Arable farms want to turn ploughed or stubble ground into a seedbed in one pass, and to sow in that same pass when the weather allows. They need a tractor-mounted power harrow: a rotary harrow with driven upright rotors across its full width. It must leave a level, crumbled and evenly firmed bed, without ridges at the edges, at a depth that the driver can set and trust. The ground holds stones, and striking one must not end the day's work.

A 3 m seed drill is often hung on the back. It needs carrying, lifting at the headland and a drive from the tractor's power take-off (PTO). On other days the harrow works alone. Heavy and light soils call for different rotor speeds, which the farmer changes in the yard. Grease, dust, mud and winter storage outdoors are normal. We expect to sell 300 a year.

| Need | Target or limit |
|---|---|
| Working width, to match 3 m drills | 2.9 to 3.1 m |
| Overall width, for field gates | 3.5 m at most |
| Mass, ready for work without a drill | 1,450 kg at most |
| Working depth | 50 to 200 mm, in steps of 30 mm or less |
| Rotor speed at 540 rpm PTO | slowest 210 rpm or less, fastest 350 rpm or more |
| Tractor PTO | up to 85 kW at 540 or 1,000 rpm; 1 3/8 inch, six splines (ISO 500) |
| Tractor linkage | ISO 730 category 2: lower pins 28 mm, 825 mm between shoulders; top pin 25.5 mm, 610 mm higher |
| Drill carried | 800 kg filled, same category 2 pins, also on the road |
| Side slope in work | 10 degrees |

## Design

**What the loads are**

85 kW at 540 rpm is 85,000 / 56.5 = 1,500 N m at the input. I size the gears for 1,700 N m. An 800 kg drill weighs 8 kN; I take 9 kN for an overfilled one and double it for bumps on the road. For stones I take a 10 kN knock at a blade's tip.

**Twelve rotors in one row**

A 3.5 m gate lets a rigid 3 m machine through, so nothing needs to fold. Twelve rotors stand 246 mm apart. Their blades sweep circles of about 276 mm, so the paths overlap by 30 mm and no strip stays unworked. Neighbours turn opposite ways and stand ten teeth of 41 apart, close to a quarter turn, so the blades pass without meeting.

I could drive each rotor from a long shaft through its own bevel pair, which means twelve pairs to shim. A row of equal spur gears does it with one gear a rotor, and reverses and times the neighbours by itself. The gears have module 6 and 41 teeth, so the pitch is 6 × 41 = 246 mm.

The drive enters at the sixth rotor. With 3,220 N m there, the busier side feeds six rotors, and its teeth carry 3,220 / 2 / 0.123 = 13 kN. Driven from the end, the first mesh would feed eleven and carry 24 kN.

**A trough that is also the frame**

The gears run in a 6 mm S355 trough, folded open side down and closed by a 12 mm floor. An open top with a lid would keep the joint above the lubricant. But the headstock and gearbox stand on the top, and they would have to come off to reach a gear. So the floor is bolted from below on sealant.

On a 10 degree slope, oil would stand 2.98 × tan 10° = 0.53 m higher at one end than at the other, in a trough 115 mm deep inside. I use grade 00 fluid grease.

**Rotors built for stones**

Each shaft is forged in one piece with its blade carrier, in 42CrMo4. The 10 kN knock bends it at the lower bearing, where it is 45 mm thick: 10,000 × 326 / 8,950 = 364 MPa. Plain S355 would yield there; tempered 42CrMo4 bears 650 MPa. Two opposed taper bearings take the load, a faced spacer sets their play, and a cassette seal sits behind a labyrinth. Where nothing stands over its cap, a rotor unit comes down out of its gear once cap, split pin, nut and housing bolts are off.

The blades are 12 mm 42CrMo4, each on two M16 bolts between shoulders in the carrier. A friction clutch in the bought drive shaft slips when the rotors jam. A shear bolt would stop work at every large stone.

**Gearbox and speeds**

With an even number of rotors, none lies on the centre line, but the PTO does. The input shaft therefore runs straight through on the centre line and ends in a rear stub for the drill. A countershaft lies 123 mm to the left, above the sixth rotor. Two change gears join them, and a 16 to 26 bevel pair turns the drive downward.

A shifting gearbox would save the farmer a spanner, but speeds change only in the yard. Loose pairs of gears behind a cover are enough. Their teeth always add up to 39. The 18/21 pair gives 540 × 18/21 × 16/26 = 285 rpm. Swapped it gives 388 rpm, and a second pair, 14/25, gives 186 rpm. The second pair comes in a box with every machine, because the first can't go below 285 rpm.

A floating cross coupling joins the output shaft to the rotor gear, because a cast gearbox on a welded trough won't line up exactly.

**Depth, firming and levelling**

Depth wheels would run in loose soil and leave ruts. A full-width roller carries the machine and firms the bed. Its arms rise against pins in drilled depth plates, in steps of 1.5 degrees, or 23 mm at the roller.

The roller has eight 33.7 × 4 mm tubes in four plates. If one tube bears the harrow and drill, 21 kN, the stress over 960 mm spans is about 265 MPa. With a single middle plate it would be about 740 MPa, beyond S355.

A levelling bar behind the rotors holds clods in the blades' way, on arms that can lift over a stone. Hinged side plates hold the soil in, swing out 20 degrees and are pulled back by springs. Bolted at their lowest for work at 50 mm, they reach 10 mm into the ground. Plates 45 mm shorter would hang 35 mm clear, and soil would escape into ridges.

**Headstock and rear hitch**

Two 20 mm side members of S690QL carry the lower pins, which are tempered 34CrNiMo6. A welded mast takes the top link, and stays brace it to the trough's ends. At the back, legs and a tie carry a hitch head. The drill's pins drop into two hooks, whose arms hang on chains and have four lengths. The chains slant inward and bend the arms sideways, so arms and hooks are tempered 42CrMo4.

**How the pieces are made**

At 300 machines a year, plates are laser cut and folded with an inside radius of 2.5 thicknesses; tubes are sawn. Rotor shafts and gears, 3,600 of each, justify forging dies. The gears are 16MnCr5, case hardened. Gearbox case, gear housing and pedestal are sand-cast iron, with 1.5 degrees of draft on the case and housing, and ribs to clamp the case while milling. Guards are moulded in HDPE. Bearings, seals, chains, top link and the guarded drive shaft are bought.

**Order of assembly**

The trough is welded and painted. The floor is built up on the bench with housings, bearings, shafts and timed gears, then bolted under it. The coupling ring goes in through the lid, and the finished gearbox is lowered on. Mast, stays and blades follow, then levelling bar, roller, side plates, rear hitch and drive shaft.

**Check against the brief**

*Working width:* met, about 2.98 m. *Overall width:* met, 3,105 mm over the side plates' bolt heads. *Mass:* met, 1,180 kg dry and about 1,250 kg with its grease and oil.

*Depth:* met, 13 to 244 mm in 23 mm steps. Beyond about 160 mm the roller would reach the hanging hitch arms. A drill on its own wheels lifts them; otherwise the chains must be hung a link or two shorter.

*Rotor speed:* met at 540 rpm, 388 rpm at the fastest and 186 rpm at the slowest, with the extra 14/25 pair from the box. At 1,000 rpm that pair gives 345 rpm.

*PTO power:* met at 1,000 rpm, where 85 kW is 812 N m, less than the 1,060 N m of 60 kW at 540 rpm, and the extra 14/25 pair keeps the rotors at 345 rpm; missed at 540 rpm. There 1,500 N m puts 330 MPa of shear in the stub's 28.5 mm core, and the slow gears would overload the bevels. I limit 540 rpm work to 60 kW. More takes a stronger input shaft, and larger bevels in a larger case. Does the buyer need 85 kW at 540 rpm too? The gearbox bearings should last about 1,400 hours at the full 1,700 N m, an estimate still to be tested.

*Linkage:* met. The lower pins and the top hole's diameter follow ISO 730, at 28 mm, 825 mm between shoulders and 25.7 mm for the 25.5 mm pin, and the cheeks reach down to a hole 1,075 - 465 = 610 mm above the lower pins. The two holes over it, at 678 and 738 mm, change how the harrow tilts as it lifts. In the lowest hole the top link pulls up to 738 / 610 = 1.21 times as hard as in the highest. It also bends the cheeks more there, so they are to be tested with the lower pins.

*Drill:* to be tested, on the road too. I estimate 23 kN on each lower pin with the drill lifted: 23,000 × 26.5 / 2,155 = 283 MPa. On a bump, with the top link in the lowest hole, that grows to 2 × 283 × 1.21 = 685 MPa. C45 would yield at 430 MPa at best; the pins' tempered 34CrNiMo6 bears 800 MPa. But their shoulders are drawn sharp: they need a fillet, and their fatigue has to be worked out. The side members behind the pins are estimated at 185 MPa at their worst spot, and so at 2 × 185 × 1.21 = 448 MPa on a bump. S355 would yield there; S690QL bears 690 MPa. They are to be tested too.

*Side slope:* to be tested, with the grease at working heat.

*Stones:* not shown yet. The rotor shafts bear the knock, but the blades' bends have still to be worked out for it.

*Mud and winter outdoors:* to be tested. Paint covers the frame and zinc its bolts; the bare blade carriers and rear stub need greasing for storage.

Two nuisances remain. The side members bridge two of the lid's caps, which must be slid out sideways, and no socket fits over the rotor nuts beneath. At the two shortest arm settings, the hooks' keepers have to be bolted to the hooks' outer faces.

The model below doesn't have the stronger shaft and larger bevels that 85 kW at 540 rpm would take. Nor does it show the boxed 14/25 pair, which differs from the first only in its numbers of teeth. Next:

1. Test pins, side members and cheeks under a drill.
2. Get the buyer's answer on 540 rpm.

Both hold up release, and so do the sums for the blades' bends and the pins' shoulders, and the tests on a side slope and in mud.

design.py (build123d, millimetres) builds the pieces and their assembly, and ends with product, the parts list, where each made piece names the folder of its shop programs. Its other words: bodies: what moves as one, the first standing still; joins: how the copies of a body hold; joints: a tree, each at 0 in the pose drawn; stops: copies that meet at the end of a range; loops: pins that close a linkage; couples: gears, screws, belts and cables; springs: their two ends; order: each copy with the way it comes from, and how far; show: about six seconds of the product at work; stands: false if it is held, hung or bolted down; mounted: what a wall, door or bench holds; slings: cloth or cord fast to two bodies; bends: pressed aside as the other moves; carries: the load of its use; yearly: how many are made in a year; spec: the ratings, loads, sizes and flows of such a product. Part 1 of 4:

FILE: design.py
"""Tractor-mounted power harrow, 3 m, with bar roller and rear hitch.

x runs across the machine and +y toward the tractor. The rotors stand on y = 0 with their blade tips on z = 0.
Frame plates are drawn in the machine's y and z; handed pieces are drawn for the right side (hand = 1).
"""
import math

from build123d import *


SIDES = LEFT, RIGHT = -1, 1
HOLE = {8: 9, 12: 13.5, 14: 15.5, 16: 17.5, 20: 22}  # clearance holes, ISO 273
HEXAGON = {8: (13, 5.3, 6.8), 12: (18, 7.5, 10.8), 14: (21, 8.8, 12.8), 16: (24, 10, 14.8), 20: (30, 12.5, 18), 24: (36, 15, 21.5)}  # flats, head, nut
WASHER = {8: (8.4, 16, 1.6), 20: (21, 37, 3), 24: (25, 44, 4)}  # ISO 7089
BEND = 2.5  # inside radius of a bend, in thicknesses

# Gear train
ROTORS, MODULE, ROTOR_TEETH, BACKLASH = 12, 6, 41, 0.25
ROTOR_PITCH = MODULE * ROTOR_TEETH
ROTOR_X = [(k - (ROTORS - 1) / 2) * ROTOR_PITCH for k in range(ROTORS)]
TIMING = 10 * 360 / ROTOR_TEETH  # neighbours stand ten teeth apart
DRIVEN = 5  # the rotor under the gearbox
DRIVE_X, INPUT_Z = ROTOR_X[DRIVEN], 770
INPUT_TEETH, COUNTER_TEETH, CHANGE_SHIFT, CHANGE_FACE, CHANGE_HUB = 18, 21, 0.58, 50, 15
BEVEL_MODULE, PINION_TEETH, CROWN_TEETH, BEVEL_FACE = 9, 16, 26, 45
CONE_LENGTH = BEVEL_MODULE / 2 * math.hypot(PINION_TEETH, CROWN_TEETH)
ROTOR_SPLINE, GEAR_SPLINE, CROWN_SPLINE = (42, 36, 10), (54, 48, 14), (68, 58, 16)  # six straight splines: outside, root, width
PTO_SPLINE = (34.85, 28.5, 8.6)  # ISO 500 type 1
SPLINE_PLAY, RUN_OUT = 0.1, 4  # where a groove has no relief it climbs out at 1 in 4
RELIEF = {ROTOR_SPLINE: (34.4, 6.5, 2.5), GEAR_SPLINE: (46.4, 12, 3), CROWN_SPLINE: (56, 14, 5)}  # diameter, width, radius
ROTOR_BORE, GEAR_BORE, CROWN_BORE = [size[1] + SPLINE_PLAY for size in (ROTOR_SPLINE, GEAR_SPLINE, CROWN_SPLINE)]
BEARING, OUTPUT_BEARING = (45, 85, 20.75, 19, 16), (70, 125, 26.25, 24, 21)  # ISO 355 30209 and 30214: bore, outside, width, cone, cup
FRONT_BEARING, REAR_BEARING = (45, 100, 27.25, 25, 22), (55, 100, 35, 35, 27)  # ISO 355 30309 and 33211
ROTOR_FIT, OUTPUT_FIT, FRONT_FIT, REAR_FIT = [size[0] + 0.03 for size in (BEARING, OUTPUT_BEARING, FRONT_BEARING, REAR_BEARING)]  # n6
SEAL, OUTPUT_SEAL, INPUT_SEAL, REAR_SEAL = (60, 90, 13.5), (85, 130, 12), (45, 100, 10), (40, 62, 7)  # the rotors' cassette seal; DIN 3760
ROTOR_THREAD, CROWN_THREAD = (33, 1.5, 23), (55, 2, 16)  # diameter, pitch, length
NUT_D, NUT_H, NUT_BODY, NUT_CROWN, SPLIT_PIN, SPLIT_PIN_UP = ROTOR_THREAD[0], 20, 14, 46, 6.3, 17.2  # castle nut DIN 937

# Trough
TROUGH_HALF, TROUGH_Y, TROUGH_BOTTOM, TROUGH_TOP, TROUGH_T, TROUGH_LIP = 1488, 235, 339, 460, 6, 165
FLOOR_T, FLOOR_Y, BOLT_Y = 12, 208, 188
NUT_BAR, NUT_BAR_END, FLOOR_BOLT_X = (30, 12), 18, [160 * k for k in range(-9, 10)]  # tapped flats inside the trough
LIP_BOLTS = [(x, s * BOLT_Y) for s in SIDES for x in FLOOR_BOLT_X]
END_BOLTS = [(s * (TROUGH_HALF - NUT_BAR[0] / 2), v * 105) for s in SIDES for v in SIDES]  # the end gear passes between their blocks
FLOOR_BOLTS = LIP_BOLTS + END_BOLTS
CAP_D, CAP_FLANGE, CAP_T, CAP_ROOM = 140, 152, 3, 14  # a cap lifts out within this room
DRIVE_HOLE, WIDE_HOLE, PAIR = 170.3, 15, (-58, 58)  # lid bolts stand in pairs
FILLER, FILLER_THREAD, FILLER_H = (1410, 135), 36, 18
FLOOR_DRAIN, DIPSTICK = (FILLER[0], -FILLER[1]), 105  # filled with grade 00 fluid grease to 10 mm up the teeth, about 77 litres
END_T, END_REAR, END_NOSE = 10, -315, 330
END_OUT = TROUGH_HALF + END_T
FRONT_BAR, FRONT_BAR_AT = (50, 50, 4), (280, 486)
LUG, LUG_WALL, LUG_H, LUG_X, LUG_Z = 70, 5, 60, (430, 700), 398  # square lugs for the brackets on the rear face

# Rotor: heights of its faces, from the blade tip up
BLADE_H, BLADE_T, BLADE_W, BLADE_R, BLADE_TIP, BLADE_BEVEL = 280, 12, 90, 132, (-40, 5), 32
BLADE_BOLTS, BLADE_SEAT, BLADE_BEND = [(60, -22), (60, 22)], BLADE_W + 0.6, 3.75
CARRIER_L, CARRIER_W, CARRIER_T, SHOULDER, BOSS_D, BOSS_H = 190, 120, 20, 7, 56, 22
HOUSING_Z, HOUSING_D, FLANGE_D, HOUSING_PCD, LAND_D = 313, 110, 170, 144, 75
NOSE_D, NOSE_Z, COLLARS, MAZE_GAP = 118, 302, ((104, 306), (88, 309.5)), 1  # the housing's nose laps two collars of the shaft as a labyrinth
LOWER_CONE_Z, UPPER_CUP_Z = 326, 372
GEAR_Z, GEAR_HUB, GEAR_FACE, GEAR_WEB = UPPER_CUP_Z + BEARING[2], 38, 36, 16
RING_BORE, RING_D, RING_H, DOG_H, DOG_SLOT, DOG_PLAY = 100, 148, 24, 15, 30, 0.3  # the floating cross coupling
WINDOW, WINDOW_R, WINDOW_DEPTH = (37, 82), 6.5, 22  # in the rotor gear, for the coupling's dogs
CLAMP_HOLE, GEAR_CLAMPS = 8.5, [(0, s * 50) for s in SIDES]  # for the screws that hold a piece on the mill

# Gearbox
BASE_T, BASE_X, BASE_Y, BASE_SCREWS, COUNTERSINK = 12, (-290, 60), 212, (204, 8), 27
BASE_PAIRS = [(x, s * BOLT_Y) for s in SIDES for x in (-198, -32)]
BASE_BOLTS = [(x + u, y) for x, y in BASE_PAIRS for u in PAIR]
PEDESTAL_Z, PEDESTAL_D, PEDESTAL_FLANGE, PEDESTAL_BOLTS, SPIGOT_D = TROUGH_TOP + BASE_T, 230, (290, 18), (268, 8, 22.5), 245
PILOT_D, PILOT_Z, RECESS_D, OUTPUT_LAND = DRIVE_HOLE - 0.3, TROUGH_TOP - TROUGH_T, RING_D + 6, 112  # the pedestal is centred in the lid
BELL_Z, BELL_H, OUTPUT_CONE_Z, OUTPUT_CUP_Z = 456, 36, 510, 628
SHIM, CROWN_SHIM = (80, 99.9, 1), (70.1, 90, 1)  # DIN 988
CROWN_Z, CROWN_HUB = OUTPUT_CUP_Z + OUTPUT_BEARING[2] + CROWN_SHIM[2], 56
SUMP_D, SUMP_Z, SUMP_WAY = 200, (543, 620), (12, (85, 0))  # the case drains into the pedestal
CASE_X, CASE_Y, CASE_Z, CASE_WALL, CASE_FLOOR, DRAFT = (-265, 110), (-175, 188), (640, 868), 12, 22, 1.5
FRONT_CONE_Y, REAR_CONE_Y = 140, -128
CHANGE_Y, ROOM_Y = REAR_CONE_Y - REAR_BEARING[3], (REAR_CONE_Y - 2, FRONT_CONE_Y + 2)
GASKET_T, GEAR_HOUSING_L, COVER_T, COVER_BOSS = 1, 90, 12, 28  # the housing takes change gears of 14 to 25 teeth
COVER_X, COVER_Z, COVER_CUT = (-235, 105), (672, 866), (41, 71)  # the cut corner passes the left hitch leg
COVER_Y = CASE_Y[0] - GEAR_HOUSING_L - 2 * GASKET_T
COVER_BOLTS = [(x, z) for z, left in ((COVER_Z[0] + 16, 20), (COVER_Z[1] - 16, 50)) for x in (COVER_X[0] + left, DRIVE_X / 2, COVER_X[1] - 20)]
COVER_DOWELS, DOWEL_D, DOWEL_L, DOWEL_SEAT, DOWEL_DEPTH, DOWEL_SLIP = [(-220, 735), (93, 805)], 10, 30, 18, 20, 10.1  # they centre the rear seal
OIL_Z, PLUG_D = 715, 16  # the way to the change gears is a weir at the oil's level
BREATHER, LEVEL, OIL_WAY, COVER_DRAIN = (-195, 830), (-205, OIL_Z), (DRIVE_X / 2, OIL_Z), (-140, 690)
FOOT_THREAD, FLOOR_THREAD, COVER_THREAD, GUARD_THREAD, PLUG_THREAD = 27, 26, 30, 16, 20  # tapped depths
INPUT_END, REAR_END, STUB_L, STUB_LOCK, STUB_GROOVE, STUB_COVE = 290, -440, 76, 38, 29.4, 6.8  # ISO 500 type 1
GUARD_D, GUARD_T, GUARD_PCD = 160, 3, 124
FRONT_GUARD, REAR_GUARD = (290, 290, 8), (240, 180, 7)  # mouth, length, ribs; the front one laps 50 mm over the shaft's guard
JOINT_Y, SHAFT_DROOP, SHAFT_L = 425, 14, 1455
YOKE_BOLT = (24, STUB_GROOVE / 2 + 6.1, INPUT_END - STUB_LOCK - JOINT_Y)  # two M12 bolts lie across the splines, in the stub's groove
KEY_HOLE = (32, (YOKE_BOLT[1], INPUT_END - STUB_LOCK - CASE_Y[1]))  # in the guard, for a socket on those bolts

# Headstock
MEMBER_X, MEMBER_T, MEMBER_TOP, MEMBER_REAR, DOUBLER_T = 365, 20, 595, -295, 12
MEMBER_OUT = MEMBER_X + MEMBER_T
HITCH_PIN, HITCH_D, HITCH_SPAN = (485, 465), 28, 825  # ISO 730 category 2
LINCH_D, LINCH_GAP = 12, 49  # ISO 730 category 2: the linch pin's hole, and from the shoulder to its edge
TOP_HOLES, TOP_HOLE_D, CHEEK_GAP, CHEEK_T = [(600, 1075), (600, 1143), (600, 1203)], 25.7, 52, 12  # ISO 730 category 2
CHEEK_OUT = CHEEK_GAP / 2 + CHEEK_T
MAST_T, WEB_T, MAST_KNEE, MAST_NECK, MAST_REAR = 8, 6, (322, 765), (115, 1170), (-100, 205)
MAST_LEAN = math.degrees(math.atan2(MAST_KNEE[0] - MAST_NECK[0], MAST_NECK[1] - MAST_KNEE[1]))
BULKHEAD_Y, BULKHEAD_Z, BULKHEAD_SLOT = 448, 1075, 40
MAST_BOLTS = [(280, 432), (383, 432), (280, 540), (383, 540), (-140, 555)]
PARK_PIVOT, PARK_PATH = (508, 1171), (40, 345, 62, 50)  # the drive shaft's parking hook: bend radius, shank, cradle radius, tip
STAY, STAY_PLATE_T, STAY_FOOT, STAY_HEAD = (120, 40, 3), 8, (-203, 650), (300, 1070)
STAY_FOOT_BOLTS = [(STAY_FOOT[0] + s * 36, 585) for s in SIDES]
STAY_HEAD_BOLTS = [(s * 98, v * 32) for s in SIDES for v in SIDES]

# Side plates
SIDE_X, SIDE_T, SIDE_TOP, SIDE_HOLE_PITCH, SIDE_COLUMNS, SIDE_BOLT_Z = 1540, 5, 642, 45, (315, -230), 340
SIDE_BOLTS = [(SIDE_COLUMNS[0], SIDE_BOLT_Z + 5 * SIDE_HOLE_PITCH), *[(y, SIDE_BOLT_Z) for y in SIDE_COLUMNS]]
TAIL_PATH, TAIL_SPANS = [(0, 0), (0, 10), (7, 31), (19, 67)], [(30, 144), (88, 96)]  # the tail passes the roller arm and its stop nut at every height
HINGE_D, HINGE_Z, HINGE_L, HINGE_T, SIDE_CARRIER_T, SIDE_SWING = 40, 435, 110, 10, 12, 20
HINGE = (TROUGH_HALF + END_T / 2, END_NOSE + HINGE_D / 2)
SPRING_D, SPRING_WIRE, SPRING_COILS, SPRING_FREE = 36, 5, 24.25, 180  # its hooks stand crossed
SPRING_X, SPRING_Y, SPRING_Z = (1255, 1465), 219, HINGE_Z + HINGE_L + HINGE_T / 2
BUFFER_AT, BUFFER, BUFFER_PLATE, BUFFER_STUD, BUFFER_NUT, HEEL_GAP = (-85, 535), 40, 2, 23, 8, 3  # the side plate's rubber stop
BUFFER_WASHER = (8.4, 24, 2)  # ISO 7093

# Levelling bar
FLOAT_X, FLOAT_T, FLOAT_W, FLOAT_PIVOT, FLOAT_LIFT = 1200, 15, 65, (BOLT_Y, 537), 8
FLOAT_GAP, FLOAT_BUSH_D = FLOAT_T + 1, 24
PAD, PAD_T, PIVOT_LUG_T = (160, 70), 10, 8
PADS = [(s * FLOAT_X, v * BOLT_Y) for s in SIDES for v in SIDES]
PAD_BOLTS = [(x + u, y) for x, y in PADS for u in PAIR]
POST_Y, POST_W, POST_T, POST_TOP, POST_PITCH, PIN_D, PIN_Z = -358, 75, 20, 780, 32, 12, 570
SLEEVE_W, SLEEVE_Z, SLEEVE_H, SLEEVE_T, STRIP_T, SLEEVE_PLAY = 106, 486, 120, 8, 12, 1
LEVELLER, LEVELLER_L, LEVELLER_Z = (50, 100, 8), 2840, 130

# Roller
ARM_PIVOT, ARM_L, ARM_DROP, ARM_X, ARM_T, ARM_W, BUSH_D = (150, 415), 890, 5.7, 1501, 15, 124, 30
DEPTH_T, DEPTH_ROWS, DEPTH_RIM, DEPTH_TOP, DEPTH_STEP, DEPTH_HOLE, FORK_T = 12, (535, 512), 554, 622, 3, 16.5, 8
DEPTH_PIN_D, DEPTH_COLLAR, DEPTH_WIRE, DEPTH_CLIP = 16, 24, 3.2, DEPTH_T + 2.3  # the arm rises against this pin; a clip stands behind the plate
ARM_HOLES, STOP_D, ARM_FALL, TOE_H = [(-568, 25), (-568, -30)], 24, -6.5, 30  # lifted, the arm's cross bolt lands on a toe of the depth plate
ROLLER_R, ROLLER_BARS, BAR_D, BAR_WALL, BAR_HALF, BAR_CAP_T = 205, 8, 33.7, 4, 1462, 3
ROLLER_T, ROLLER_END_X, ROLLER_INNER_X, LOBE_R, VALLEY_R = 10, 1434, 480, 34, 165
AXLE_D, AXLE_PLATE, AXLE_BOLTS, UNIT_BOLTS, UNIT_SCREW = 40, 160, 120, 144, 43  # bearing unit UCFL208

# Rear hitch
FOOT_T, FOOT_Z, FOOT_BOLTS, BRACKET_T = 12, 472, [(-255, 505), (-255, 565)], 10
LEG, LEG_Y, LEG_Z = (100, 50, 4), -390, (600, 1195)
TIE, TIE_HOLE, TIE_BOLTS, TIE_OVER = (50, 70, 4), BUSH_D + 0.25, ((276, 1212), (-308, 1275)), (35, 60)
LINK_AT, LINK_L, LINK_NECK, CHAIN_AT = (-592, 1280), 750, 38, (-525, 1215)
REAR_PIVOT, REAR_RISE, REAR_T, REAR_W, REAR_JOURNAL, REAR_LIFT = (-425, 620), 4, 20, 72, 32, 25
REAR_HOLES = [95 + 58 * k for k in range(10)]
HOOK_X, HOOK_SEAT = 425, (825, -135)  # ISO 730 category 2: 28 mm pins, shoulders 825 apart, the hooks inside their linch pins
HOOK_EYE = (14, (-REAR_HOLES[-1] - 45, 0))
KEEPER_W, KEEPER_T, KEEPER_AT, KEEPER_SWING = 36, 8, (690, -55), (-24, 104)  # swung back, it shuts the hook over the drill's pin; at the arm's two shortest settings it is bolted to the hook's outer face
KEEPER_LOCK, LOCK_HOLE, LOCK_PIN = 60, 12.2, (12, 40)  # a detent pin through keeper and hook locks it shut; diameter and grip
CHAIN_WIRE, CHAIN_PITCH, CHAIN_W, CHAIN_END_W = 10, 72, 46, 60
CHAIN_PIN_D, CHAIN_PIN_ROOM, CHAIN_SLEEVE, CHAIN_WASHER = 24, 26, (34, 33), (21, 60, 4)  # the links bear on plain steel


def polar(r, degrees):
    return r * math.cos(math.radians(degrees)), r * math.sin(math.radians(degrees))


def circle_of(pcd, count, start=0):
    return [polar(pcd / 2, start + 360 * k / count) for k in range(count)]


def outline(*corners):
    """Adds a polygon to the open sketch; a corner (x, y, r) is rounded."""
    Polygon(*[c[:2] for c in corners], align=None)
    for x, y, r in (c for c in corners if len(c) == 3):
        fillet(vertices().sort_by_distance((x, y, 0))[0], r)


def holes(d, *places):
    with Locations(*places):
        Circle(d / 2, mode=Mode.SUBTRACT)


def drill(plane, d, depth, *places):
    """Holes that go down from a plane of the open part."""
    with Locations(*[plane.location * Pos(*p) for p in places]):
        Cylinder(d / 2, depth, align=(Align.CENTER, Align.CENTER, Align.MAX), mode=Mode.SUBTRACT)


def turned(profile):
    """A piece turned about z from its (diameter, z) corners; a third number rounds the corner."""
    with BuildPart() as piece:
        with BuildSketch(Plane.XZ):
            outline(*[(c[0] / 2, *c[1:]) for c in profile])
        revolve(axis=Axis.Z)
    return piece.part


def ring(bore, outside, length):
    return [(bore, 0), (outside, 0), (outside, length), (bore, length)]


def bent(plane, path, spans, t, bend=BEND):
    """Plate whose middle follows a path in a plane; at each corner it spans (from, to) along the plane's normal."""
    corners, r = [Vector(p) for p in path], (bend + 0.5) * t
    start = corners[0]
    with BuildPart() as strip:
        for k in range(1, len(corners)):
            way = (corners[k] - corners[k - 1]).normalized()
            side = Vector(-way.Y, way.X)
            onward = corners[k + 1] - corners[k] if k + 1 < len(corners) else way
            turn = math.atan2(onward.dot(side), onward.dot(way))
            back = r * math.tan(abs(turn) / 2)
            end, (low, high) = corners[k] - way * back, spans[k]
            with BuildSketch(Plane(start, x_dir=way, z_dir=-side)):
                outline((0, spans[k - 1][0]), ((end - start).length, low), ((end - start).length, high), (0, spans[k - 1][1]))
            extrude(amount=t / 2, both=True)
            if back > 0.01:
                with BuildSketch(Plane(end, x_dir=side, z_dir=way)):
                    outline((-t / 2, low), (t / 2, low), (t / 2, high), (-t / 2, high))
                revolve(axis=Axis(end + side * math.copysign(r, turn), (0, 0, turn)), revolution_arc=abs(math.degrees(turn)))
            start = corners[k] + onward.normalized() * back
    return strip.part.moved(plane.location)


def box_tube(w, h, wall, length, cuts=()):
    """Hollow section along z; cuts are the planes of mitred ends, their normals toward the tube."""
    over = w if cuts else 0
    with BuildPart() as tube:
        with BuildSketch(Plane.XY.offset(-over)):
            RectangleRounded(w, h, 2 * wall)
            RectangleRounded(w - 2 * wall, h - 2 * wall, wall, mode=Mode.SUBTRACT)
        extrude(amount=length + 2 * over)
        for plane in cuts:
            split(bisect_by=plane)
    return tube.part


def handed(part, hand):
    return part if hand == RIGHT else part.mirror(Plane.YZ)


def facing(point, way):
    return Plane(point, z_dir=way)


# Splines and teeth

def spline_corners(major, root, width):
    """Six parallel-sided splines with flat roots, the tips drawn out past the major diameter."""
    foot, tip = math.sqrt(root**2 - width**2) / 2, major / 2
    return [tuple(Vector(x, y).rotate(Axis.Z, 30 + 60 * k))[:2] for k in range(6)
            for x, y in ((foot, -width / 2), (tip, -width / 2), (tip, width / 2), (foot, width / 2))]


def hub_corners(size):
    return spline_corners(*[v + SPLINE_PLAY for v in size])


def relief(size, z):
    """The corners of the rounded groove in which a spline ends, from z upward."""
    d, width, r = RELIEF[size]
    return [(size[0], z), (d, z, r), (d, z + width, r), (size[0], z + width)]


def spline_grooves(size, z0, z1, climb=0):
    """Six grooves between two heights; they climb out over a further length above (+) or below (-)."""
    (floor, half), depth = spline_corners(*size)[0], 8
    mouth = half + depth * math.tan(math.radians(30))
    with BuildPart() as groove:
        with BuildSketch(Plane.XY.offset(z0)):
            outline((floor, -half), (floor + depth, -mouth), (floor + depth, mouth), (floor, half))
        extrude(amount=z1 - z0)
        if climb:
            way = Vector(abs(climb) / RUN_OUT, 0, climb)
            extrude(groove.faces().sort_by(Axis.Z)[-(climb > 0)], way.length, dir=way.normalized())
    return [place * groove.part for place in PolarLocations(0, 6)]


def splined_shaft(profile, *runs):
    with BuildPart() as shaft:
        add(turned(profile))
        for run in runs:
            add(spline_grooves(*run), mode=Mode.SUBTRACT)
    return shaft.part


def spline_hole(size, z0, z1):
    with BuildPart() as hole:
        with BuildSketch(Plane.XY.offset(z0)):
            Polygon(*hub_corners(size), align=None)
            Circle((size[1] + SPLINE_PLAY) / 2)
        extrude(amount=z1 - z0)
    return hole.part


def flank(module, teeth, shift, r):
    """Half the angle of a 20 degree involute tooth at radius r, in degrees."""
    pressure = math.radians(20)
    roll = math.acos(min(1, module * teeth / 2 * math.cos(pressure) / r))
    thickness = math.pi / 2 + 2 * shift * math.tan(pressure) - BACKLASH / module
    return math.degrees(thickness / teeth + math.tan(pressure) - pressure - math.tan(roll) + roll)


def spur_gaps(teeth, shift, z0, z1):
    """The gaps that a hob leaves, with a tooth on +x."""
    pitch_r, half = MODULE * teeth / 2, 180 / teeth
    root, tip = pitch_r - MODULE * (1.25 - shift), pitch_r + MODULE * (1.05 + shift)
    form = root + 0.25 * MODULE
    low, middle, high = [polar(r, half - flank(MODULE, teeth, shift, r)) for r in (form, 0.6 * form + 0.4 * tip, tip)]
    with BuildPart() as gaps:
        with BuildSketch(Plane.XY.offset(z0)):
            with BuildSketch(mode=Mode.PRIVATE) as gap:
                with BuildLine():
                    side = ThreePointArc(high, middle, low)
                    fillet_end = TangentArc(low, (root, low[1] - 0.24 * MODULE), tangent=side % 1)
                    Line(fillet_end @ 1, (root, 0))
                    Line(high, (tip + 1, 0))
                    mirror(about=Plane.XZ)
                make_face()
            with PolarLocations(0, teeth, half):
                add(gap.sketch_local)
        extrude(amount=z1 - z0)
    return gaps.part


def cone_angle(teeth):
    return math.degrees(math.asin(BEVEL_MODULE * teeth / 2 / CONE_LENGTH))


def back_cone(teeth):
    """The plane of a bevel gear's tooth gap at its large end: x up the tooth. The apex is the origin, the gear lies below it."""
    r, z = polar(1, cone_angle(teeth) - 90)
    return Plane(Vector(r, 0, z) * CONE_LENGTH, x_dir=(-z, 0, r), z_dir=(-r, 0, -z))

def bevel_gap(teeth):
    """A gap in that plane: involute flanks of the equivalent spur gear and a round root."""
    virtual = teeth / math.cos(math.radians(cone_angle(teeth)))
    pitch_r = BEVEL_MODULE * virtual / 2
    heights = [pitch_r + BEVEL_MODULE * k for k in (1.15, 0.1, -0.75)]
    points = [Vector(polar(r, 180 / virtual - flank(BEVEL_MODULE, virtual, 0, r))) - (pitch_r, 0) for r in heights]
    other = [Vector(p.X, -p.Y) for p in points]
    with BuildSketch() as gap:
        with BuildLine():
            ThreePointArc(*points)
            ThreePointArc(points[2], (-1.2 * BEVEL_MODULE, 0), other[2])
            ThreePointArc(*other)
            Line(points[0], other[0])
        make_face()
    return gap.face()

def bevel_rim(teeth):
    """The (diameter, z) corners round a bevel gear's teeth: heel foot, heel tip, toe tip, toe foot."""
    toe = 1 - BEVEL_FACE / CONE_LENGTH
    points = [back_cone(teeth).from_local_coords((h * BEVEL_MODULE, 0)) * k for h, k in ((-1.6, 1), (0.9, 1), (0.9, toe), (-1.6, toe))]
    return [(round(2 * p.X, 2), round(p.Z, 2)) for p in points]


def bevel_gear(teeth, profile, spline, first_gap):
    large = back_cone(teeth).location * bevel_gap(teeth)
    gap = loft([scale(large, k, about=(0, 0, 0)) for k in (1.05, 0.63)], ruled=True)
    with BuildPart() as gear:
        add(turned(profile))
        with PolarLocations(0, teeth, first_gap):
            add(gap, mode=Mode.SUBTRACT)
        add(spline_hole(spline, -200, 0), mode=Mode.SUBTRACT)
    return gear.part


# Trough

def make_trough():
    y, top, bottom = TROUGH_Y - TROUGH_T / 2, TROUGH_TOP - TROUGH_T / 2, TROUGH_BOTTOM + TROUGH_T / 2
    path = [(-TROUGH_LIP, bottom), (-y, bottom), (-y, top), (y, top), (y, bottom), (TROUGH_LIP, bottom)]
    with BuildPart() as trough:
        add(bent(Plane.YZ, path, [(-TROUGH_HALF, TROUGH_HALF)] * 6, TROUGH_T))
        lid = Plane.XY.offset(TROUGH_TOP)
        drill(lid, CAP_D, TROUGH_T, *[(x, 0) for x in ROTOR_X if x != DRIVE_X])
        drill(lid, DRIVE_HOLE, TROUGH_T, (DRIVE_X, 0))
        drill(lid, FILLER_THREAD + 2, TROUGH_T, FILLER)
        drill(lid, WIDE_HOLE, TROUGH_T, *BASE_BOLTS, *PAD_BOLTS)
        drill(Plane.XY.offset(TROUGH_BOTTOM + TROUGH_T), WIDE_HOLE, TROUGH_T, *LIP_BOLTS)
    return trough.part


def make_trough_floor():  # bedded in sealant; tapped for the housings and the drain plug
    with BuildPart() as floor:
        with BuildSketch():
            RectangleRounded(2 * END_OUT, 2 * FLOOR_Y, 10)
            holes(HOUSING_D + 0.3, *[(x, 0) for x in ROTOR_X])
            holes(12, *FLOOR_THREADS)
            holes(PLUG_D, FLOOR_DRAIN)
            holes(WIDE_HOLE, *FLOOR_BOLTS)
        extrude(amount=FLOOR_T)
    return floor.part


def make_nut_bar(places):  # tapped M12
    with BuildPart() as bar:
        Box(2 * (places[-1] + NUT_BAR_END), *NUT_BAR)
        with Locations(*[(x, 0) for x in places]):
            Hole(6)
    return bar.part


def make_end_plate():
    with BuildPart() as plate:
        with BuildSketch(Plane.YZ):
            outline((END_REAR, TROUGH_BOTTOM), (262, TROUGH_BOTTOM, 10), (262, HINGE_Z + 2, 5), (END_NOSE, HINGE_Z + 2), (END_NOSE, 525), (150, 525),
                    (-95, 575), (-135, 615, 10), (-272, 615, 10), (-290, 585, 10), (END_REAR, 585))
            holes(HOLE[16], *STAY_FOOT_BOLTS)
            holes(40.3, ARM_PIVOT)
            holes(HOLE[8], BUFFER_AT)
        extrude(amount=END_T)
    return plate.part


def on_arm(point, lift):
    """Where a point of the roller arm lies, with the arm lifted by so many degrees."""
    return tuple(Vector(point).rotate(Axis.Z, ARM_DROP - lift) + ARM_PIVOT)[:2]


def depth_hole(row, step):
    """A hole of the depth plate, whose pin stops the arm so many steps up; the inner row is staggered."""
    v = (ARM_W + DEPTH_COLLAR) / 2
    return on_arm((-math.sqrt(DEPTH_ROWS[row] ** 2 - v**2), v), DEPTH_STEP * (step - row / 2))


def make_depth_plate():
    y, z = on_arm(ARM_HOLES[0], ARM_FALL)
    tip, toe = y - 15, z - STOP_D / 2
    with BuildPart() as plate:
        with BuildSketch(Plane.YZ):
            with Locations(ARM_PIVOT):
                Circle(DEPTH_RIM)
            with Locations((tip, toe)):
                Rectangle(END_REAR - tip, DEPTH_TOP - toe, align=Align.MIN, mode=Mode.INTERSECT)
            fillet(vertices().sort_by_distance((tip, DEPTH_TOP, 0))[0], 12)
            outline((END_REAR, toe - TOE_H), (END_REAR, toe), (tip, toe, 5), (tip, toe - TOE_H, 12))
        extrude(amount=DEPTH_T)
        drill(Plane.YZ.offset(DEPTH_T), DEPTH_HOLE, DEPTH_T, *[depth_hole(row, step) for row in (0, 1) for step in range(-2 + row, 7)])
    return plate.part


PIVOT_BOSS = [(0, -36), (38, -36), (40, -35), (40, -1), (38, 0), (20, 0), (20, -31), (0, -31)]  # tapped M20
FILLER_NECK = [(FILLER_THREAD, 0), (62, 0), (62, FILLER_H - 1), (60, FILLER_H), (FILLER_THREAD, FILLER_H)]
HINGE_TUBE = ring(20.5, HINGE_D, HINGE_L)


def make_pivot_boss():
    return turned(PIVOT_BOSS)


def make_filler_neck():
    return turned(FILLER_NECK)


def make_hinge_tube():
    return turned(HINGE_TUBE)


def make_front_bar():
    return box_tube(*FRONT_BAR, TROUGH_HALF - MEMBER_OUT)


def make_bracket_lug():
    with BuildPart() as lug:
        add(box_tube(LUG, LUG, LUG_WALL, LUG_H).moved(Pos(0, 0, -LUG_H / 2)))
        drill(Plane.XZ.offset(LUG / 2), HOLE[16], LUG, (0, 0))
    return lug.part


def make_rear_bracket(hand):
    y, (inner, outer) = -TROUGH_Y - LUG - FORK_T / 2, LUG_X
    with BuildPart() as bracket:
        with BuildSketch(Plane.XZ.offset(TROUGH_Y + LUG)):
            outline((inner - 30, 368, 8), (inner + 25, 368), (inner + 45, 392, 8), (outer - 45, 392, 8), (outer - 25, 368), (outer + 33, 368, 8), (outer + 30, 440),
                    (outer + 5, 548, 20), (outer - 65, 548), (outer - 65, 458), (inner - 30, 458, 8))
            holes(HOLE[16], *[(x, LUG_Z) for x in LUG_X])
            holes(20, (outer - 20, 515))
        extrude(amount=FORK_T)
        add(bent(Plane.XY, [(outer - 60, y), (outer - 95, y), (inner + 75, -215), (inner + 15, -215)], [(468, 548)] * 4, FORK_T))
    return handed(bracket.part, hand)


# Rotor

def splined_top(z, fit, spline, hub, thread):
    """The corners of an upright shaft above its bearings, from the hub's seat at z: relief, spline, thread."""
    (d, pitch, length), nut = thread, z + hub
    return [(fit, z - 2), *relief(spline, z - 0.5), (spline[0], nut - 5), (spline[0] - 2, nut - 4), (d - 1.6 * pitch, nut - 4), (d - 1.6 * pitch, nut),
            (d, nut), (d, nut + length - 1.5), (d - 3, nut + length), (0, nut + length)]


def upright_run(z, spline, hub):
    _, width, r = RELIEF[spline]
    return spline, z - 0.5 + width - 0.8 * r, z + hub - 2, 0


CARRIER_TOP, CARRIER_HOLES = BLADE_H + CARRIER_T, [(s * x, y) for s in SIDES for x, y in BLADE_BOLTS]
ROTOR_BOSS = [(0, BLADE_H - BOSS_H), (BOSS_D - 3.5, BLADE_H - BOSS_H, 3), (BOSS_D, BLADE_H - SHOULDER), (BOSS_D, CARRIER_TOP)]
ROTOR_STEM = [(COLLARS[1][0], COLLARS[0][1]), COLLARS[1], (SEAL[0], COLLARS[1][1]), (SEAL[0], LOWER_CONE_Z - 1), (SEAL[0] - 1, LOWER_CONE_Z), (ROTOR_FIT, LOWER_CONE_Z),
              *splined_top(GEAR_Z, ROTOR_FIT, ROTOR_SPLINE, GEAR_HUB, ROTOR_THREAD)]
COLLAR_FOOT = COLLARS[0][0] + 4, NOSE_Z - MAZE_GAP
ROTOR_SHAFT, ROTOR_RUN = [*ROTOR_BOSS, (COLLAR_FOOT[0], CARRIER_TOP), COLLAR_FOOT, (COLLARS[0][0], COLLAR_FOOT[1]), COLLARS[0], *ROTOR_STEM], upright_run(GEAR_Z, ROTOR_SPLINE, GEAR_HUB)


def blade_carrier():
    with BuildPart() as carrier:
        with BuildSketch(Plane.XY.offset(BLADE_H - SHOULDER)):
            RectangleRounded(CARRIER_L, CARRIER_W, 12)
        extrude(amount=CARRIER_T + SHOULDER, taper=6)
        fillet(carrier.edges().group_by(Axis.Z)[-1], 3)
    return carrier.part


def make_rotor_shaft():  # forged in one with its blade carrier
    with BuildPart() as shaft:
        add(blade_carrier())
        with Locations((0, 0, BLADE_H - SHOULDER)):
            Box(2 * CARRIER_L, BLADE_SEAT, 2 * SHOULDER, mode=Mode.SUBTRACT)
        add(splined_shaft(ROTOR_SHAFT, ROTOR_RUN))
        drill(Plane.YZ.offset(NUT_D), SPLIT_PIN, 2 * NUT_D, (0, GEAR_Z + GEAR_HUB + SPLIT_PIN_UP))
        drill(Plane.XY.offset(CARRIER_TOP), 16, CARRIER_T, *CARRIER_HOLES)
    return shaft.part


BLADE_EDGE, EDGE_X = [(BLADE_TIP[1], 0), (BLADE_W / 2, BLADE_H - (BLADE_BEND + 1) * BLADE_T)], BLADE_R - BLADE_T + 4  # a blunt edge, for stones


def blade_blank(hand):
    middle, width = BLADE_R - BLADE_T / 2, (-BLADE_W / 2, BLADE_W / 2)
    with BuildPart() as blank:
        add(bent(Plane.XZ, [(middle, 0), (middle, BLADE_H - BLADE_T / 2), (BOSS_D / 2 + 3, BLADE_H - BLADE_T / 2)], [(-BLADE_TIP[1], -BLADE_TIP[0]), width, width], BLADE_T, BLADE_BEND))
        drill(Plane.XY.offset(BLADE_H), 16.5, BLADE_T, *BLADE_BOLTS)
    return blank.part if hand == RIGHT else blank.part.mirror(Plane.XZ)


def make_blade(hand):
    tip, heel = [Vector(EDGE_X, hand * y, z) for y, z in BLADE_EDGE]
    along = (heel - tip).normalized()
    with BuildPart() as blade:
        add(blade_blank(hand))
        split(bisect_by=Plane(tip, x_dir=along, z_dir=Vector(-1, 0, 0).rotate(Axis((0, 0, 0), along), hand * BLADE_BEVEL)))
    return blade.part


def bearing_seats(size, seal, land, bottom, cone, cup, top):
    """The bore of a housing for a seal and two opposed taper bearings, from the top down to the land and on from it."""
    fit, lower = size[1] - 0.05, cone + size[2]  # P7
    return ([(size[1] + 2, top), (fit, top - 1), (fit, cup), (land, cup)],
            [(land, lower), (fit, lower), (fit, cone - 2), (seal[1], cone - 2), (seal[1], bottom + 1), (seal[1] + 1, bottom)])


FLOOR_Z = TROUGH_BOTTOM - FLOOR_T
FLANGE_Z, HOUSING_TOP, HOUSING_BOLTS = FLOOR_Z - GASKET_T, GEAR_Z - 3, circle_of(HOUSING_PCD, 4, 45)
FLOOR_THREADS = [(x + u, v) for x in ROTOR_X for u, v in HOUSING_BOLTS]
MAZE_D, MAZE_Z = COLLARS[0][0] + 2 * MAZE_GAP, COLLARS[0][1] + MAZE_GAP
HOUSING_SEATS, HOUSING_MAZE = bearing_seats(BEARING, SEAL, LAND_D, MAZE_Z, LOWER_CONE_Z, UPPER_CUP_Z, HOUSING_TOP), [(MAZE_D, MAZE_Z), (MAZE_D, NOSE_Z)]
HOUSING_NOSE = [(NOSE_D, NOSE_Z), (NOSE_D, HOUSING_Z), (FLANGE_D - 2, HOUSING_Z), (FLANGE_D, HOUSING_Z + 1)]
HOUSING_SPIGOT = [(HOUSING_D, FLANGE_Z), (HOUSING_D, HOUSING_TOP - 2), (HOUSING_D - 4, HOUSING_TOP)]


def make_bearing_housing():  # bolted from below: with its nut off, a rotor comes down out of its gear
    with BuildPart() as housing:
        add(turned([*HOUSING_NOSE, (FLANGE_D, FLANGE_Z), *HOUSING_SPIGOT, *HOUSING_SEATS[0], *HOUSING_SEATS[1], *HOUSING_MAZE]))
        drill(Plane.XY.offset(FLANGE_Z), HOLE[12], FLANGE_Z - HOUSING_Z, *HOUSING_BOLTS)
    return housing.part


def make_housing_gasket():
    with BuildPart() as gasket:
        with BuildSketch():
            Circle(FLANGE_D / 2)
            holes(HOUSING_D + 1, (0, 0))
            holes(HOLE[12], *HOUSING_BOLTS)
        extrude(amount=GASKET_T)
    return gasket.part


def spacer(size, cone, cup):
    return ring(size[0] + 1, size[0] + 11, cup + size[2] - cone - 2 * size[3])


BEARING_SPACER, OUTPUT_SPACER = spacer(BEARING, LOWER_CONE_Z, UPPER_CUP_Z), spacer(OUTPUT_BEARING, OUTPUT_CONE_Z, OUTPUT_CUP_Z)


def make_bearing_spacer():  # faced to suit its pair of bearings, which sets their play
    return turned(BEARING_SPACER)


GEAR_D, RECESS_Z = MODULE * (ROTOR_TEETH + 2), GEAR_HUB - GEAR_WEB
GEAR_RECESS = [(68, 0), (76, RECESS_Z, 6), (192, RECESS_Z, 6), (200, GEAR_HUB - GEAR_FACE)]
ROTOR_GEAR = [(ROTOR_BORE, 0), *GEAR_RECESS, (GEAR_D, GEAR_HUB - GEAR_FACE), (GEAR_D, GEAR_HUB), (ROTOR_BORE, GEAR_HUB)]


def make_rotor_gear():
    with BuildPart() as gear:
        add(turned(ROTOR_GEAR))
        add(spur_gaps(ROTOR_TEETH, 0, 0, GEAR_HUB), mode=Mode.SUBTRACT)
        add(spline_hole(ROTOR_SPLINE, 0, GEAR_HUB), mode=Mode.SUBTRACT)
        with BuildSketch(Plane.XY.offset(GEAR_HUB)):
            with PolarLocations(sum(WINDOW) / 2, 2):
                RectangleRounded(WINDOW[1] - WINDOW[0], DOG_SLOT, WINDOW_R)
        extrude(amount=-WINDOW_DEPTH, mode=Mode.SUBTRACT)
        drill(Plane.XY.offset(GEAR_HUB), CLAMP_HOLE, GEAR_HUB, *GEAR_CLAMPS)
    return gear.part


def make_coupling_ring():  # its dogs slide in the gear's windows and, across them, in the output shaft's slot: the shafts may be 3 mm out of line
    with BuildPart() as coupling:
        Box(RING_D, RING_D, RING_H, align=(Align.CENTER, Align.CENTER, Align.MIN))
        with Locations((0, 0, -DOG_H / 2), Pos(0, 0, RING_H + DOG_H / 2) * Rot(0, 0, 90)):
            Box(RING_D, DOG_SLOT - DOG_PLAY, DOG_H)
        add(turned(ring(RING_BORE, RING_D, RING_H + 2 * DOG_H)).moved(Pos(0, 0, -DOG_H)), mode=Mode.INTERSECT)
    return coupling.part


# Gearbox

def make_base_plate():  # bedded in sealant on both faces
    with BuildPart() as plate:
        with BuildSketch():
            outline(*[(BASE_X[k], s * BASE_Y, 6) for k, s in ((0, -1), (1, -1), (1, 1), (0, 1))])
            holes(DRIVE_HOLE, (DRIVE_X, 0))
            holes(CAP_FLANGE + 6, (ROTOR_X[DRIVEN + 1], 0))
            holes(WIDE_HOLE, *BASE_BOLTS)
        extrude(amount=BASE_T)
        with Locations(Plane((DRIVE_X, 0, 0), x_dir=(1, 0, 0), z_dir=(0, 0, -1))):
            with PolarLocations(BASE_SCREWS[0] / 2, BASE_SCREWS[1]):
                CounterSinkHole(HOLE[12] / 2, COUNTERSINK / 2, counter_sink_angle=90)
    return plate.part


PEDESTAL_TOP, PEDESTAL_FACE, PEDESTAL_NECK, RECESS_TOP = CASE_Z[0] + 10, CASE_Z[0] - GASKET_T, CASE_Z[0] - PEDESTAL_FLANGE[1], BELL_Z + BELL_H + 2
PEDESTAL_SEATS = bearing_seats(OUTPUT_BEARING, OUTPUT_SEAL, OUTPUT_LAND, RECESS_TOP, OUTPUT_CONE_Z, OUTPUT_CUP_Z, PEDESTAL_TOP)
PEDESTAL_SUMP = [(OUTPUT_LAND, SUMP_Z[1]), (SUMP_D, SUMP_Z[1], 15), (SUMP_D, SUMP_Z[0], 6), (OUTPUT_LAND, SUMP_Z[0])]
PEDESTAL_RECESS = [(RECESS_D, RECESS_TOP), (RECESS_D, PILOT_Z)]
PEDESTAL_FOOT = [(PILOT_D - 4, PILOT_Z), (PILOT_D, PILOT_Z + 2), (PILOT_D, PEDESTAL_Z), (PEDESTAL_D, PEDESTAL_Z), (PEDESTAL_D, PEDESTAL_NECK)]
PEDESTAL_HEAD = [(PEDESTAL_FLANGE[0], PEDESTAL_FACE), (SPIGOT_D - 0.1, PEDESTAL_FACE), (SPIGOT_D - 0.1, PEDESTAL_TOP - 1), (SPIGOT_D - 2.1, PEDESTAL_TOP)]
SUMP_DRAIN = Plane((PEDESTAL_D / 2, 0, SUMP_Z[0] + PLUG_D / 2), z_dir=(1, 0, 0))


def make_pedestal():
    with BuildPart() as pedestal:
        add(turned([*PEDESTAL_FOOT, (PEDESTAL_FLANGE[0], PEDESTAL_NECK), *PEDESTAL_HEAD, *PEDESTAL_SEATS[0], *PEDESTAL_SUMP, *PEDESTAL_SEATS[1], *PEDESTAL_RECESS]))
        drill(Plane.XY.offset(CASE_Z[0]), HOLE[12], PEDESTAL_FLANGE[1], *circle_of(*PEDESTAL_BOLTS))
        drill(Plane((0, 0, PEDESTAL_Z), x_dir=(1, 0, 0), z_dir=(0, 0, -1)), 12, FOOT_THREAD, *circle_of(*BASE_SCREWS))
        drill(Plane.XY.offset(PEDESTAL_TOP), SUMP_WAY[0], PEDESTAL_TOP - SUMP_Z[1] + 5, SUMP_WAY[1])
        drill(SUMP_DRAIN, PLUG_D, PLUG_THREAD, (0, 0))
    return pedestal.part


def make_pedestal_gasket():
    with BuildPart() as gasket:
        with BuildSketch():
            Circle(PEDESTAL_FLANGE[0] / 2)
            holes(SPIGOT_D + 1, (0, 0))
            holes(HOLE[12], *circle_of(*PEDESTAL_BOLTS))
        extrude(amount=GASKET_T)
    return gasket.part


OUTPUT_SHAFT = [(0, BELL_Z), (RING_D - 2, BELL_Z), (RING_D, BELL_Z + 1), (RING_D, BELL_Z + BELL_H), (OUTPUT_SEAL[0], BELL_Z + BELL_H), (OUTPUT_SEAL[0], OUTPUT_CONE_Z - 1),
                (OUTPUT_SEAL[0] - 1, OUTPUT_CONE_Z), (OUTPUT_FIT, OUTPUT_CONE_Z), *splined_top(CROWN_Z, OUTPUT_FIT, CROWN_SPLINE, CROWN_HUB, CROWN_THREAD)]
OUTPUT_RUN, SLOT_DEPTH = upright_run(CROWN_Z, CROWN_SPLINE, CROWN_HUB), DOG_H + 1


def make_output_shaft():  # the slot in its bell drives the coupling ring
    with BuildPart() as shaft:
        add(splined_shaft(OUTPUT_SHAFT, OUTPUT_RUN))
        with Locations((0, 0, BELL_Z)):
            Box(DOG_SLOT, 2 * RING_D, 2 * SLOT_DEPTH, mode=Mode.SUBTRACT)
    return shaft.part


def make_output_spacer():  # faced to suit its pair of bearings
    return turned(OUTPUT_SPACER)

CROWN_RIM, PINION_RIM, CROWN_BACK = bevel_rim(CROWN_TEETH), bevel_rim(PINION_TEETH), CROWN_Z - INPUT_Z
CROWN = [(CROWN_BORE, CROWN_BACK + 2.5), (CROWN_BORE + 5, CROWN_BACK), (96, CROWN_BACK), (96, CROWN_BACK + 20), (195, CROWN_BACK + 20), *CROWN_RIM, (120, CROWN_BACK + CROWN_HUB), (CROWN_BORE, CROWN_BACK + CROWN_HUB)]

PINION = [(GEAR_BORE, -FRONT_CONE_Y), (84, -FRONT_CONE_Y), (84, PINION_RIM[0][1]), *PINION_RIM, (GEAR_BORE, PINION_RIM[3][1])]


def make_crown_gear():
    return bevel_gear(CROWN_TEETH, CROWN, CROWN_SPLINE, 90 - TIMING)


def make_bevel_pinion():
    return bevel_gear(PINION_TEETH, PINION, GEAR_SPLINE, 180 / PINION_TEETH)


CLIP_Y, GEAR_CLIP, SPLINE_D, COLLAR_D = CHANGE_Y - CHANGE_HUB - CHANGE_FACE - 0.3, (51, 63, 2), GEAR_SPLINE[0], 64  # DIN 471, 54 mm
RELIEF_Y = CHANGE_Y + 0.5 - RELIEF[GEAR_SPLINE][1]
# From the change gear's circlip forward to the collar; z is the machine's y
REAR_SEAT = [(SPLINE_D - 2, CLIP_Y - 7), (SPLINE_D, CLIP_Y - 6), (SPLINE_D, CLIP_Y - 2.15), (GEAR_CLIP[0], CLIP_Y - 2.15), (GEAR_CLIP[0], CLIP_Y), (SPLINE_D, CLIP_Y),
             *relief(GEAR_SPLINE, RELIEF_Y), (REAR_FIT, CHANGE_Y + 2), (REAR_FIT, REAR_CONE_Y), (COLLAR_D, REAR_CONE_Y)]
CHANGE_RUN = GEAR_SPLINE, CLIP_Y - 10, RELIEF_Y + 0.8 * RELIEF[GEAR_SPLINE][2], 0
PINION_SEAT, COUNTER_END = -PINION_RIM[3][1], FRONT_CONE_Y + FRONT_BEARING[2]
COUNTERSHAFT = [(0, CLIP_Y - 7), *REAR_SEAT, (COLLAR_D, PINION_SEAT - 45), (60, PINION_SEAT - 35), (60, PINION_SEAT), (SPLINE_D, PINION_SEAT), (SPLINE_D, FRONT_CONE_Y - 1),
                (FRONT_FIT, FRONT_CONE_Y - 1), (FRONT_FIT, COUNTER_END - 1), (FRONT_BEARING[0] - 2, COUNTER_END), (0, COUNTER_END)]
COUNTER_RUNS = [CHANGE_RUN, (GEAR_SPLINE, PINION_SEAT - 1, FRONT_CONE_Y + 2, -28)]
STUB_CLIMB, STUB_LEAD = 15, 24


def pto_stub(end, way, journal):
    """ISO 500 stub from its end inward; a cone leads the seal onto the journal."""
    d = PTO_SPLINE[0]
    return [(dia, end - way * s) for dia, s in ((0, 0), (d - 5, 0), (d, 2.5), (d, STUB_L + STUB_CLIMB + 1), (journal, STUB_L + STUB_LEAD))]


INPUT_SHAFT = [*pto_stub(REAR_END, -1, REAR_SEAL[0]), (REAR_SEAL[0], CLIP_Y - 13), *REAR_SEAT, (COLLAR_D, REAR_CONE_Y + 20), (SPLINE_D, REAR_CONE_Y + 40),
               (SPLINE_D, FRONT_CONE_Y), (FRONT_FIT, FRONT_CONE_Y), *pto_stub(INPUT_END, 1, FRONT_FIT)[::-1]]
INPUT_RUNS = [(PTO_SPLINE, REAR_END - 3, REAR_END + STUB_L, STUB_CLIMB), CHANGE_RUN, (PTO_SPLINE, INPUT_END - STUB_L, INPUT_END + 3, -STUB_CLIMB)]
STUB_GROOVES = REAR_END + STUB_LOCK, INPUT_END - STUB_LOCK


def make_countershaft():
    return splined_shaft(COUNTERSHAFT, *COUNTER_RUNS)


def make_input_shaft():
    with BuildPart() as shaft:
        add(splined_shaft(INPUT_SHAFT, *INPUT_RUNS))
        with Locations(*[(0, 0, z) for z in STUB_GROOVES]):
            Torus(STUB_GROOVE / 2 + STUB_COVE, STUB_COVE, mode=Mode.SUBTRACT)
    return shaft.part


def change_gear_blank(teeth):
    d, hub = MODULE * (teeth + 2 + 2 * CHANGE_SHIFT), 68
    return [(GEAR_BORE, 0), (d, 0), (d, CHANGE_FACE), (hub, CHANGE_FACE), (hub, CHANGE_FACE + CHANGE_HUB), (GEAR_BORE, CHANGE_FACE + CHANGE_HUB)]


def make_change_gear(teeth):
    with BuildPart() as gear:
        add(turned(change_gear_blank(teeth)))
        add(spur_gaps(teeth, CHANGE_SHIFT, 0, CHANGE_FACE), mode=Mode.SUBTRACT)
        add(spline_hole(GEAR_SPLINE, 0, CHANGE_FACE + CHANGE_HUB), mode=Mode.SUBTRACT)
    return gear.part


SHAFTS = [(DRIVE_X, INPUT_Z), (0, INPUT_Z)]
GUARD_BOLTS = [(x, INPUT_Z + z) for x, z in circle_of(GUARD_PCD, 4, 45)]
CASE_BORE, BORE_CLIP, CLIP_PLAY = FRONT_BEARING[1], (87, 103.5, 3), 0.15  # DIN 472, 100 mm
REAR_CUP_Y, FRONT_CUP_Y = REAR_CONE_Y - REAR_BEARING[2], FRONT_CONE_Y + FRONT_BEARING[2]
REAR_CLIP_Y, FRONT_CLIP_Y = REAR_CUP_Y - SHIM[2], FRONT_CUP_Y + SHIM[2]


def case_body(inset, y0, y1, z0):
    """The gearbox's section, drafted both ways from the shafts' plane, drawn out along y."""
    (x0, x1), top, slope = (CASE_X[0] + inset, CASE_X[1] - inset), CASE_Z[1] - inset, math.tan(math.radians(DRAFT))
    above, below = slope * (top - INPUT_Z), slope * (INPUT_Z - z0)
    with BuildPart() as body:
        with BuildSketch(Plane.XZ.offset(-y1)):
            outline((x0 + below, z0), (x1 - below, z0), (x1, INPUT_Z), (x1 - above, top, 20 - inset), (x0 + above, top, 40 - inset), (x0, INPUT_Z))
        extrude(amount=y1 - y0)
    return body.part


RIB, RIB_OUT = 16, 24  # ribs on both sides hold the case on the mill
RIB_X = (CASE_X[0] - RIB_OUT + 10, CASE_X[1] + RIB_OUT - 10)
CLAMPS_DOWN, CLAMPS_ALONG = [(x, y) for x in RIB_X for y in (-110, -40, 50, 120)], [(x, z) for x in RIB_X for z in (668, 705, 742, 798)]


def case_ribs():
    width, middle = CASE_X[1] - CASE_X[0] + 2 * RIB_OUT, sum(CASE_X) / 2
    with BuildPart() as ribs:
        with BuildSketch(Plane.XY.offset(INPUT_Z)):
            with Locations((middle, 5)):
                RectangleRounded(width, 270, 10)
        extrude(amount=RIB / 2, both=True, taper=DRAFT)
        for height in (42, -118):
            with BuildSketch(Plane.XY.offset(INPUT_Z)):
                with Locations((middle, 5)):
                    RectangleRounded(width - 1, RIB + 6, 4)
            extrude(amount=height, taper=DRAFT)
    return ribs.part


def case_room():
    """What the core leaves: the gear room between the bearing walls, with the sump at its bottom."""
    floor = CASE_Z[0] + CASE_FLOOR
    with BuildPart() as room:
        add(case_body(CASE_WALL, *ROOM_Y, floor))
        fillet(room.edges().filter_by(lambda e: abs(e.center().Z - floor) < 0.1), 6)
    return room.part


def make_gearbox_case():
    rear, front = Plane.XZ.offset(-CASE_Y[0]), Plane((0, CASE_Y[1], 0), x_dir=(1, 0, 0), z_dir=(0, 1, 0))
    bottom = Plane((0, 0, CASE_Z[0]), x_dir=(1, 0, 0), z_dir=(0, 0, -1))
    with BuildPart() as case:
        add([case_body(0, *CASE_Y, CASE_Z[0]), case_ribs()])
        add(case_room(), mode=Mode.SUBTRACT)
        drill(Plane.XY.offset(INPUT_Z + RIB), CLAMP_HOLE, 2 * RIB, *CLAMPS_DOWN)
        drill(Plane.XZ.offset(RIB), CLAMP_HOLE, 3 * RIB, *CLAMPS_ALONG)
        drill(bottom, SPIGOT_D, CASE_FLOOR + 1, (DRIVE_X, 0))
        drill(bottom, 12, FLOOR_THREAD, *[(DRIVE_X + x, y) for x, y in circle_of(*PEDESTAL_BOLTS)])
        drill(rear, CASE_BORE, CASE_Y[1] - CASE_Y[0], *SHAFTS)
        width = BORE_CLIP[2] + CLIP_PLAY
        for y in (REAR_CLIP_Y - width, FRONT_CLIP_Y):
            drill(Plane.XZ.offset(-y), BORE_CLIP[1], width, *SHAFTS)
        drill(rear, 12, COVER_THREAD, *COVER_BOLTS)
        drill(rear, DOWEL_D, DOWEL_DEPTH, *COVER_DOWELS)
        drill(front, 8, GUARD_THREAD, *[(x, -z) for x, z in GUARD_BOLTS])
        drill(rear, PLUG_D - 1.5, 55, OIL_WAY)
        for d, depth in ((PLUG_D, PLUG_THREAD), (PLUG_D - 1.5, 55)):
            drill(front, d, depth, *[(x, -z) for x, z in (BREATHER, LEVEL)])
    return case.part


def cover_shape(inset=0, cut=COVER_CUT):
    (x0, x1), (z0, z1) = (COVER_X[0] + inset, COVER_X[1] - inset), (COVER_Z[0] + inset, COVER_Z[1] - inset)
    corner = [(x0 + cut[0], z1), (x0, z1 - cut[1])] if cut else [(x0, z1)]
    outline(*[(x, z, 16 - inset) for x, z in ((x0, z0), (x1, z0), (x1, z1), *corner)])


def housing_room():
    """The inside of the gear housing, with a boss round each bolt and dowel."""
    bosses = COVER_BOLTS + COVER_DOWELS
    with BuildSketch() as room:
        cover_shape(10)
        holes(COVER_BOSS, *bosses)
        fillet(room.vertices().filter_by(lambda v: any(abs(math.dist((v.X, v.Y), b) - COVER_BOSS / 2) < 0.01 for b in bosses)), 6)
    return room.sketch


def housing_body(stock=0):
    """Its outside, drafted both ways from the middle."""
    with BuildPart() as body:
        with BuildSketch(Plane.XZ.offset(GEAR_HOUSING_L / 2)):
            cover_shape(-GEAR_HOUSING_L / 2 * math.tan(math.radians(DRAFT)), None)
        extrude(amount=GEAR_HOUSING_L / 2 + stock, both=True, taper=DRAFT)
    return body.part


def make_gear_housing():
    with BuildPart() as housing:
        add(housing_body())
        with BuildSketch(Plane.XZ):
            add(housing_room())
        extrude(amount=GEAR_HOUSING_L, mode=Mode.SUBTRACT)
        drill(Plane.XZ.offset(GEAR_HOUSING_L), WIDE_HOLE, GEAR_HOUSING_L, *COVER_BOLTS)
        for y in (DOWEL_DEPTH, GEAR_HOUSING_L):
            drill(Plane.XZ.offset(y), DOWEL_D, DOWEL_DEPTH, *COVER_DOWELS)
    return housing.part


def make_cover_gasket():
    with BuildPart() as gasket:
        with BuildSketch(Plane.XZ):
            cover_shape()
            add(housing_room(), mode=Mode.SUBTRACT)
            holes(HOLE[12], *COVER_BOLTS)
            holes(DOWEL_D + 1, *COVER_DOWELS)
        extrude(amount=GASKET_T)
    return gasket.part
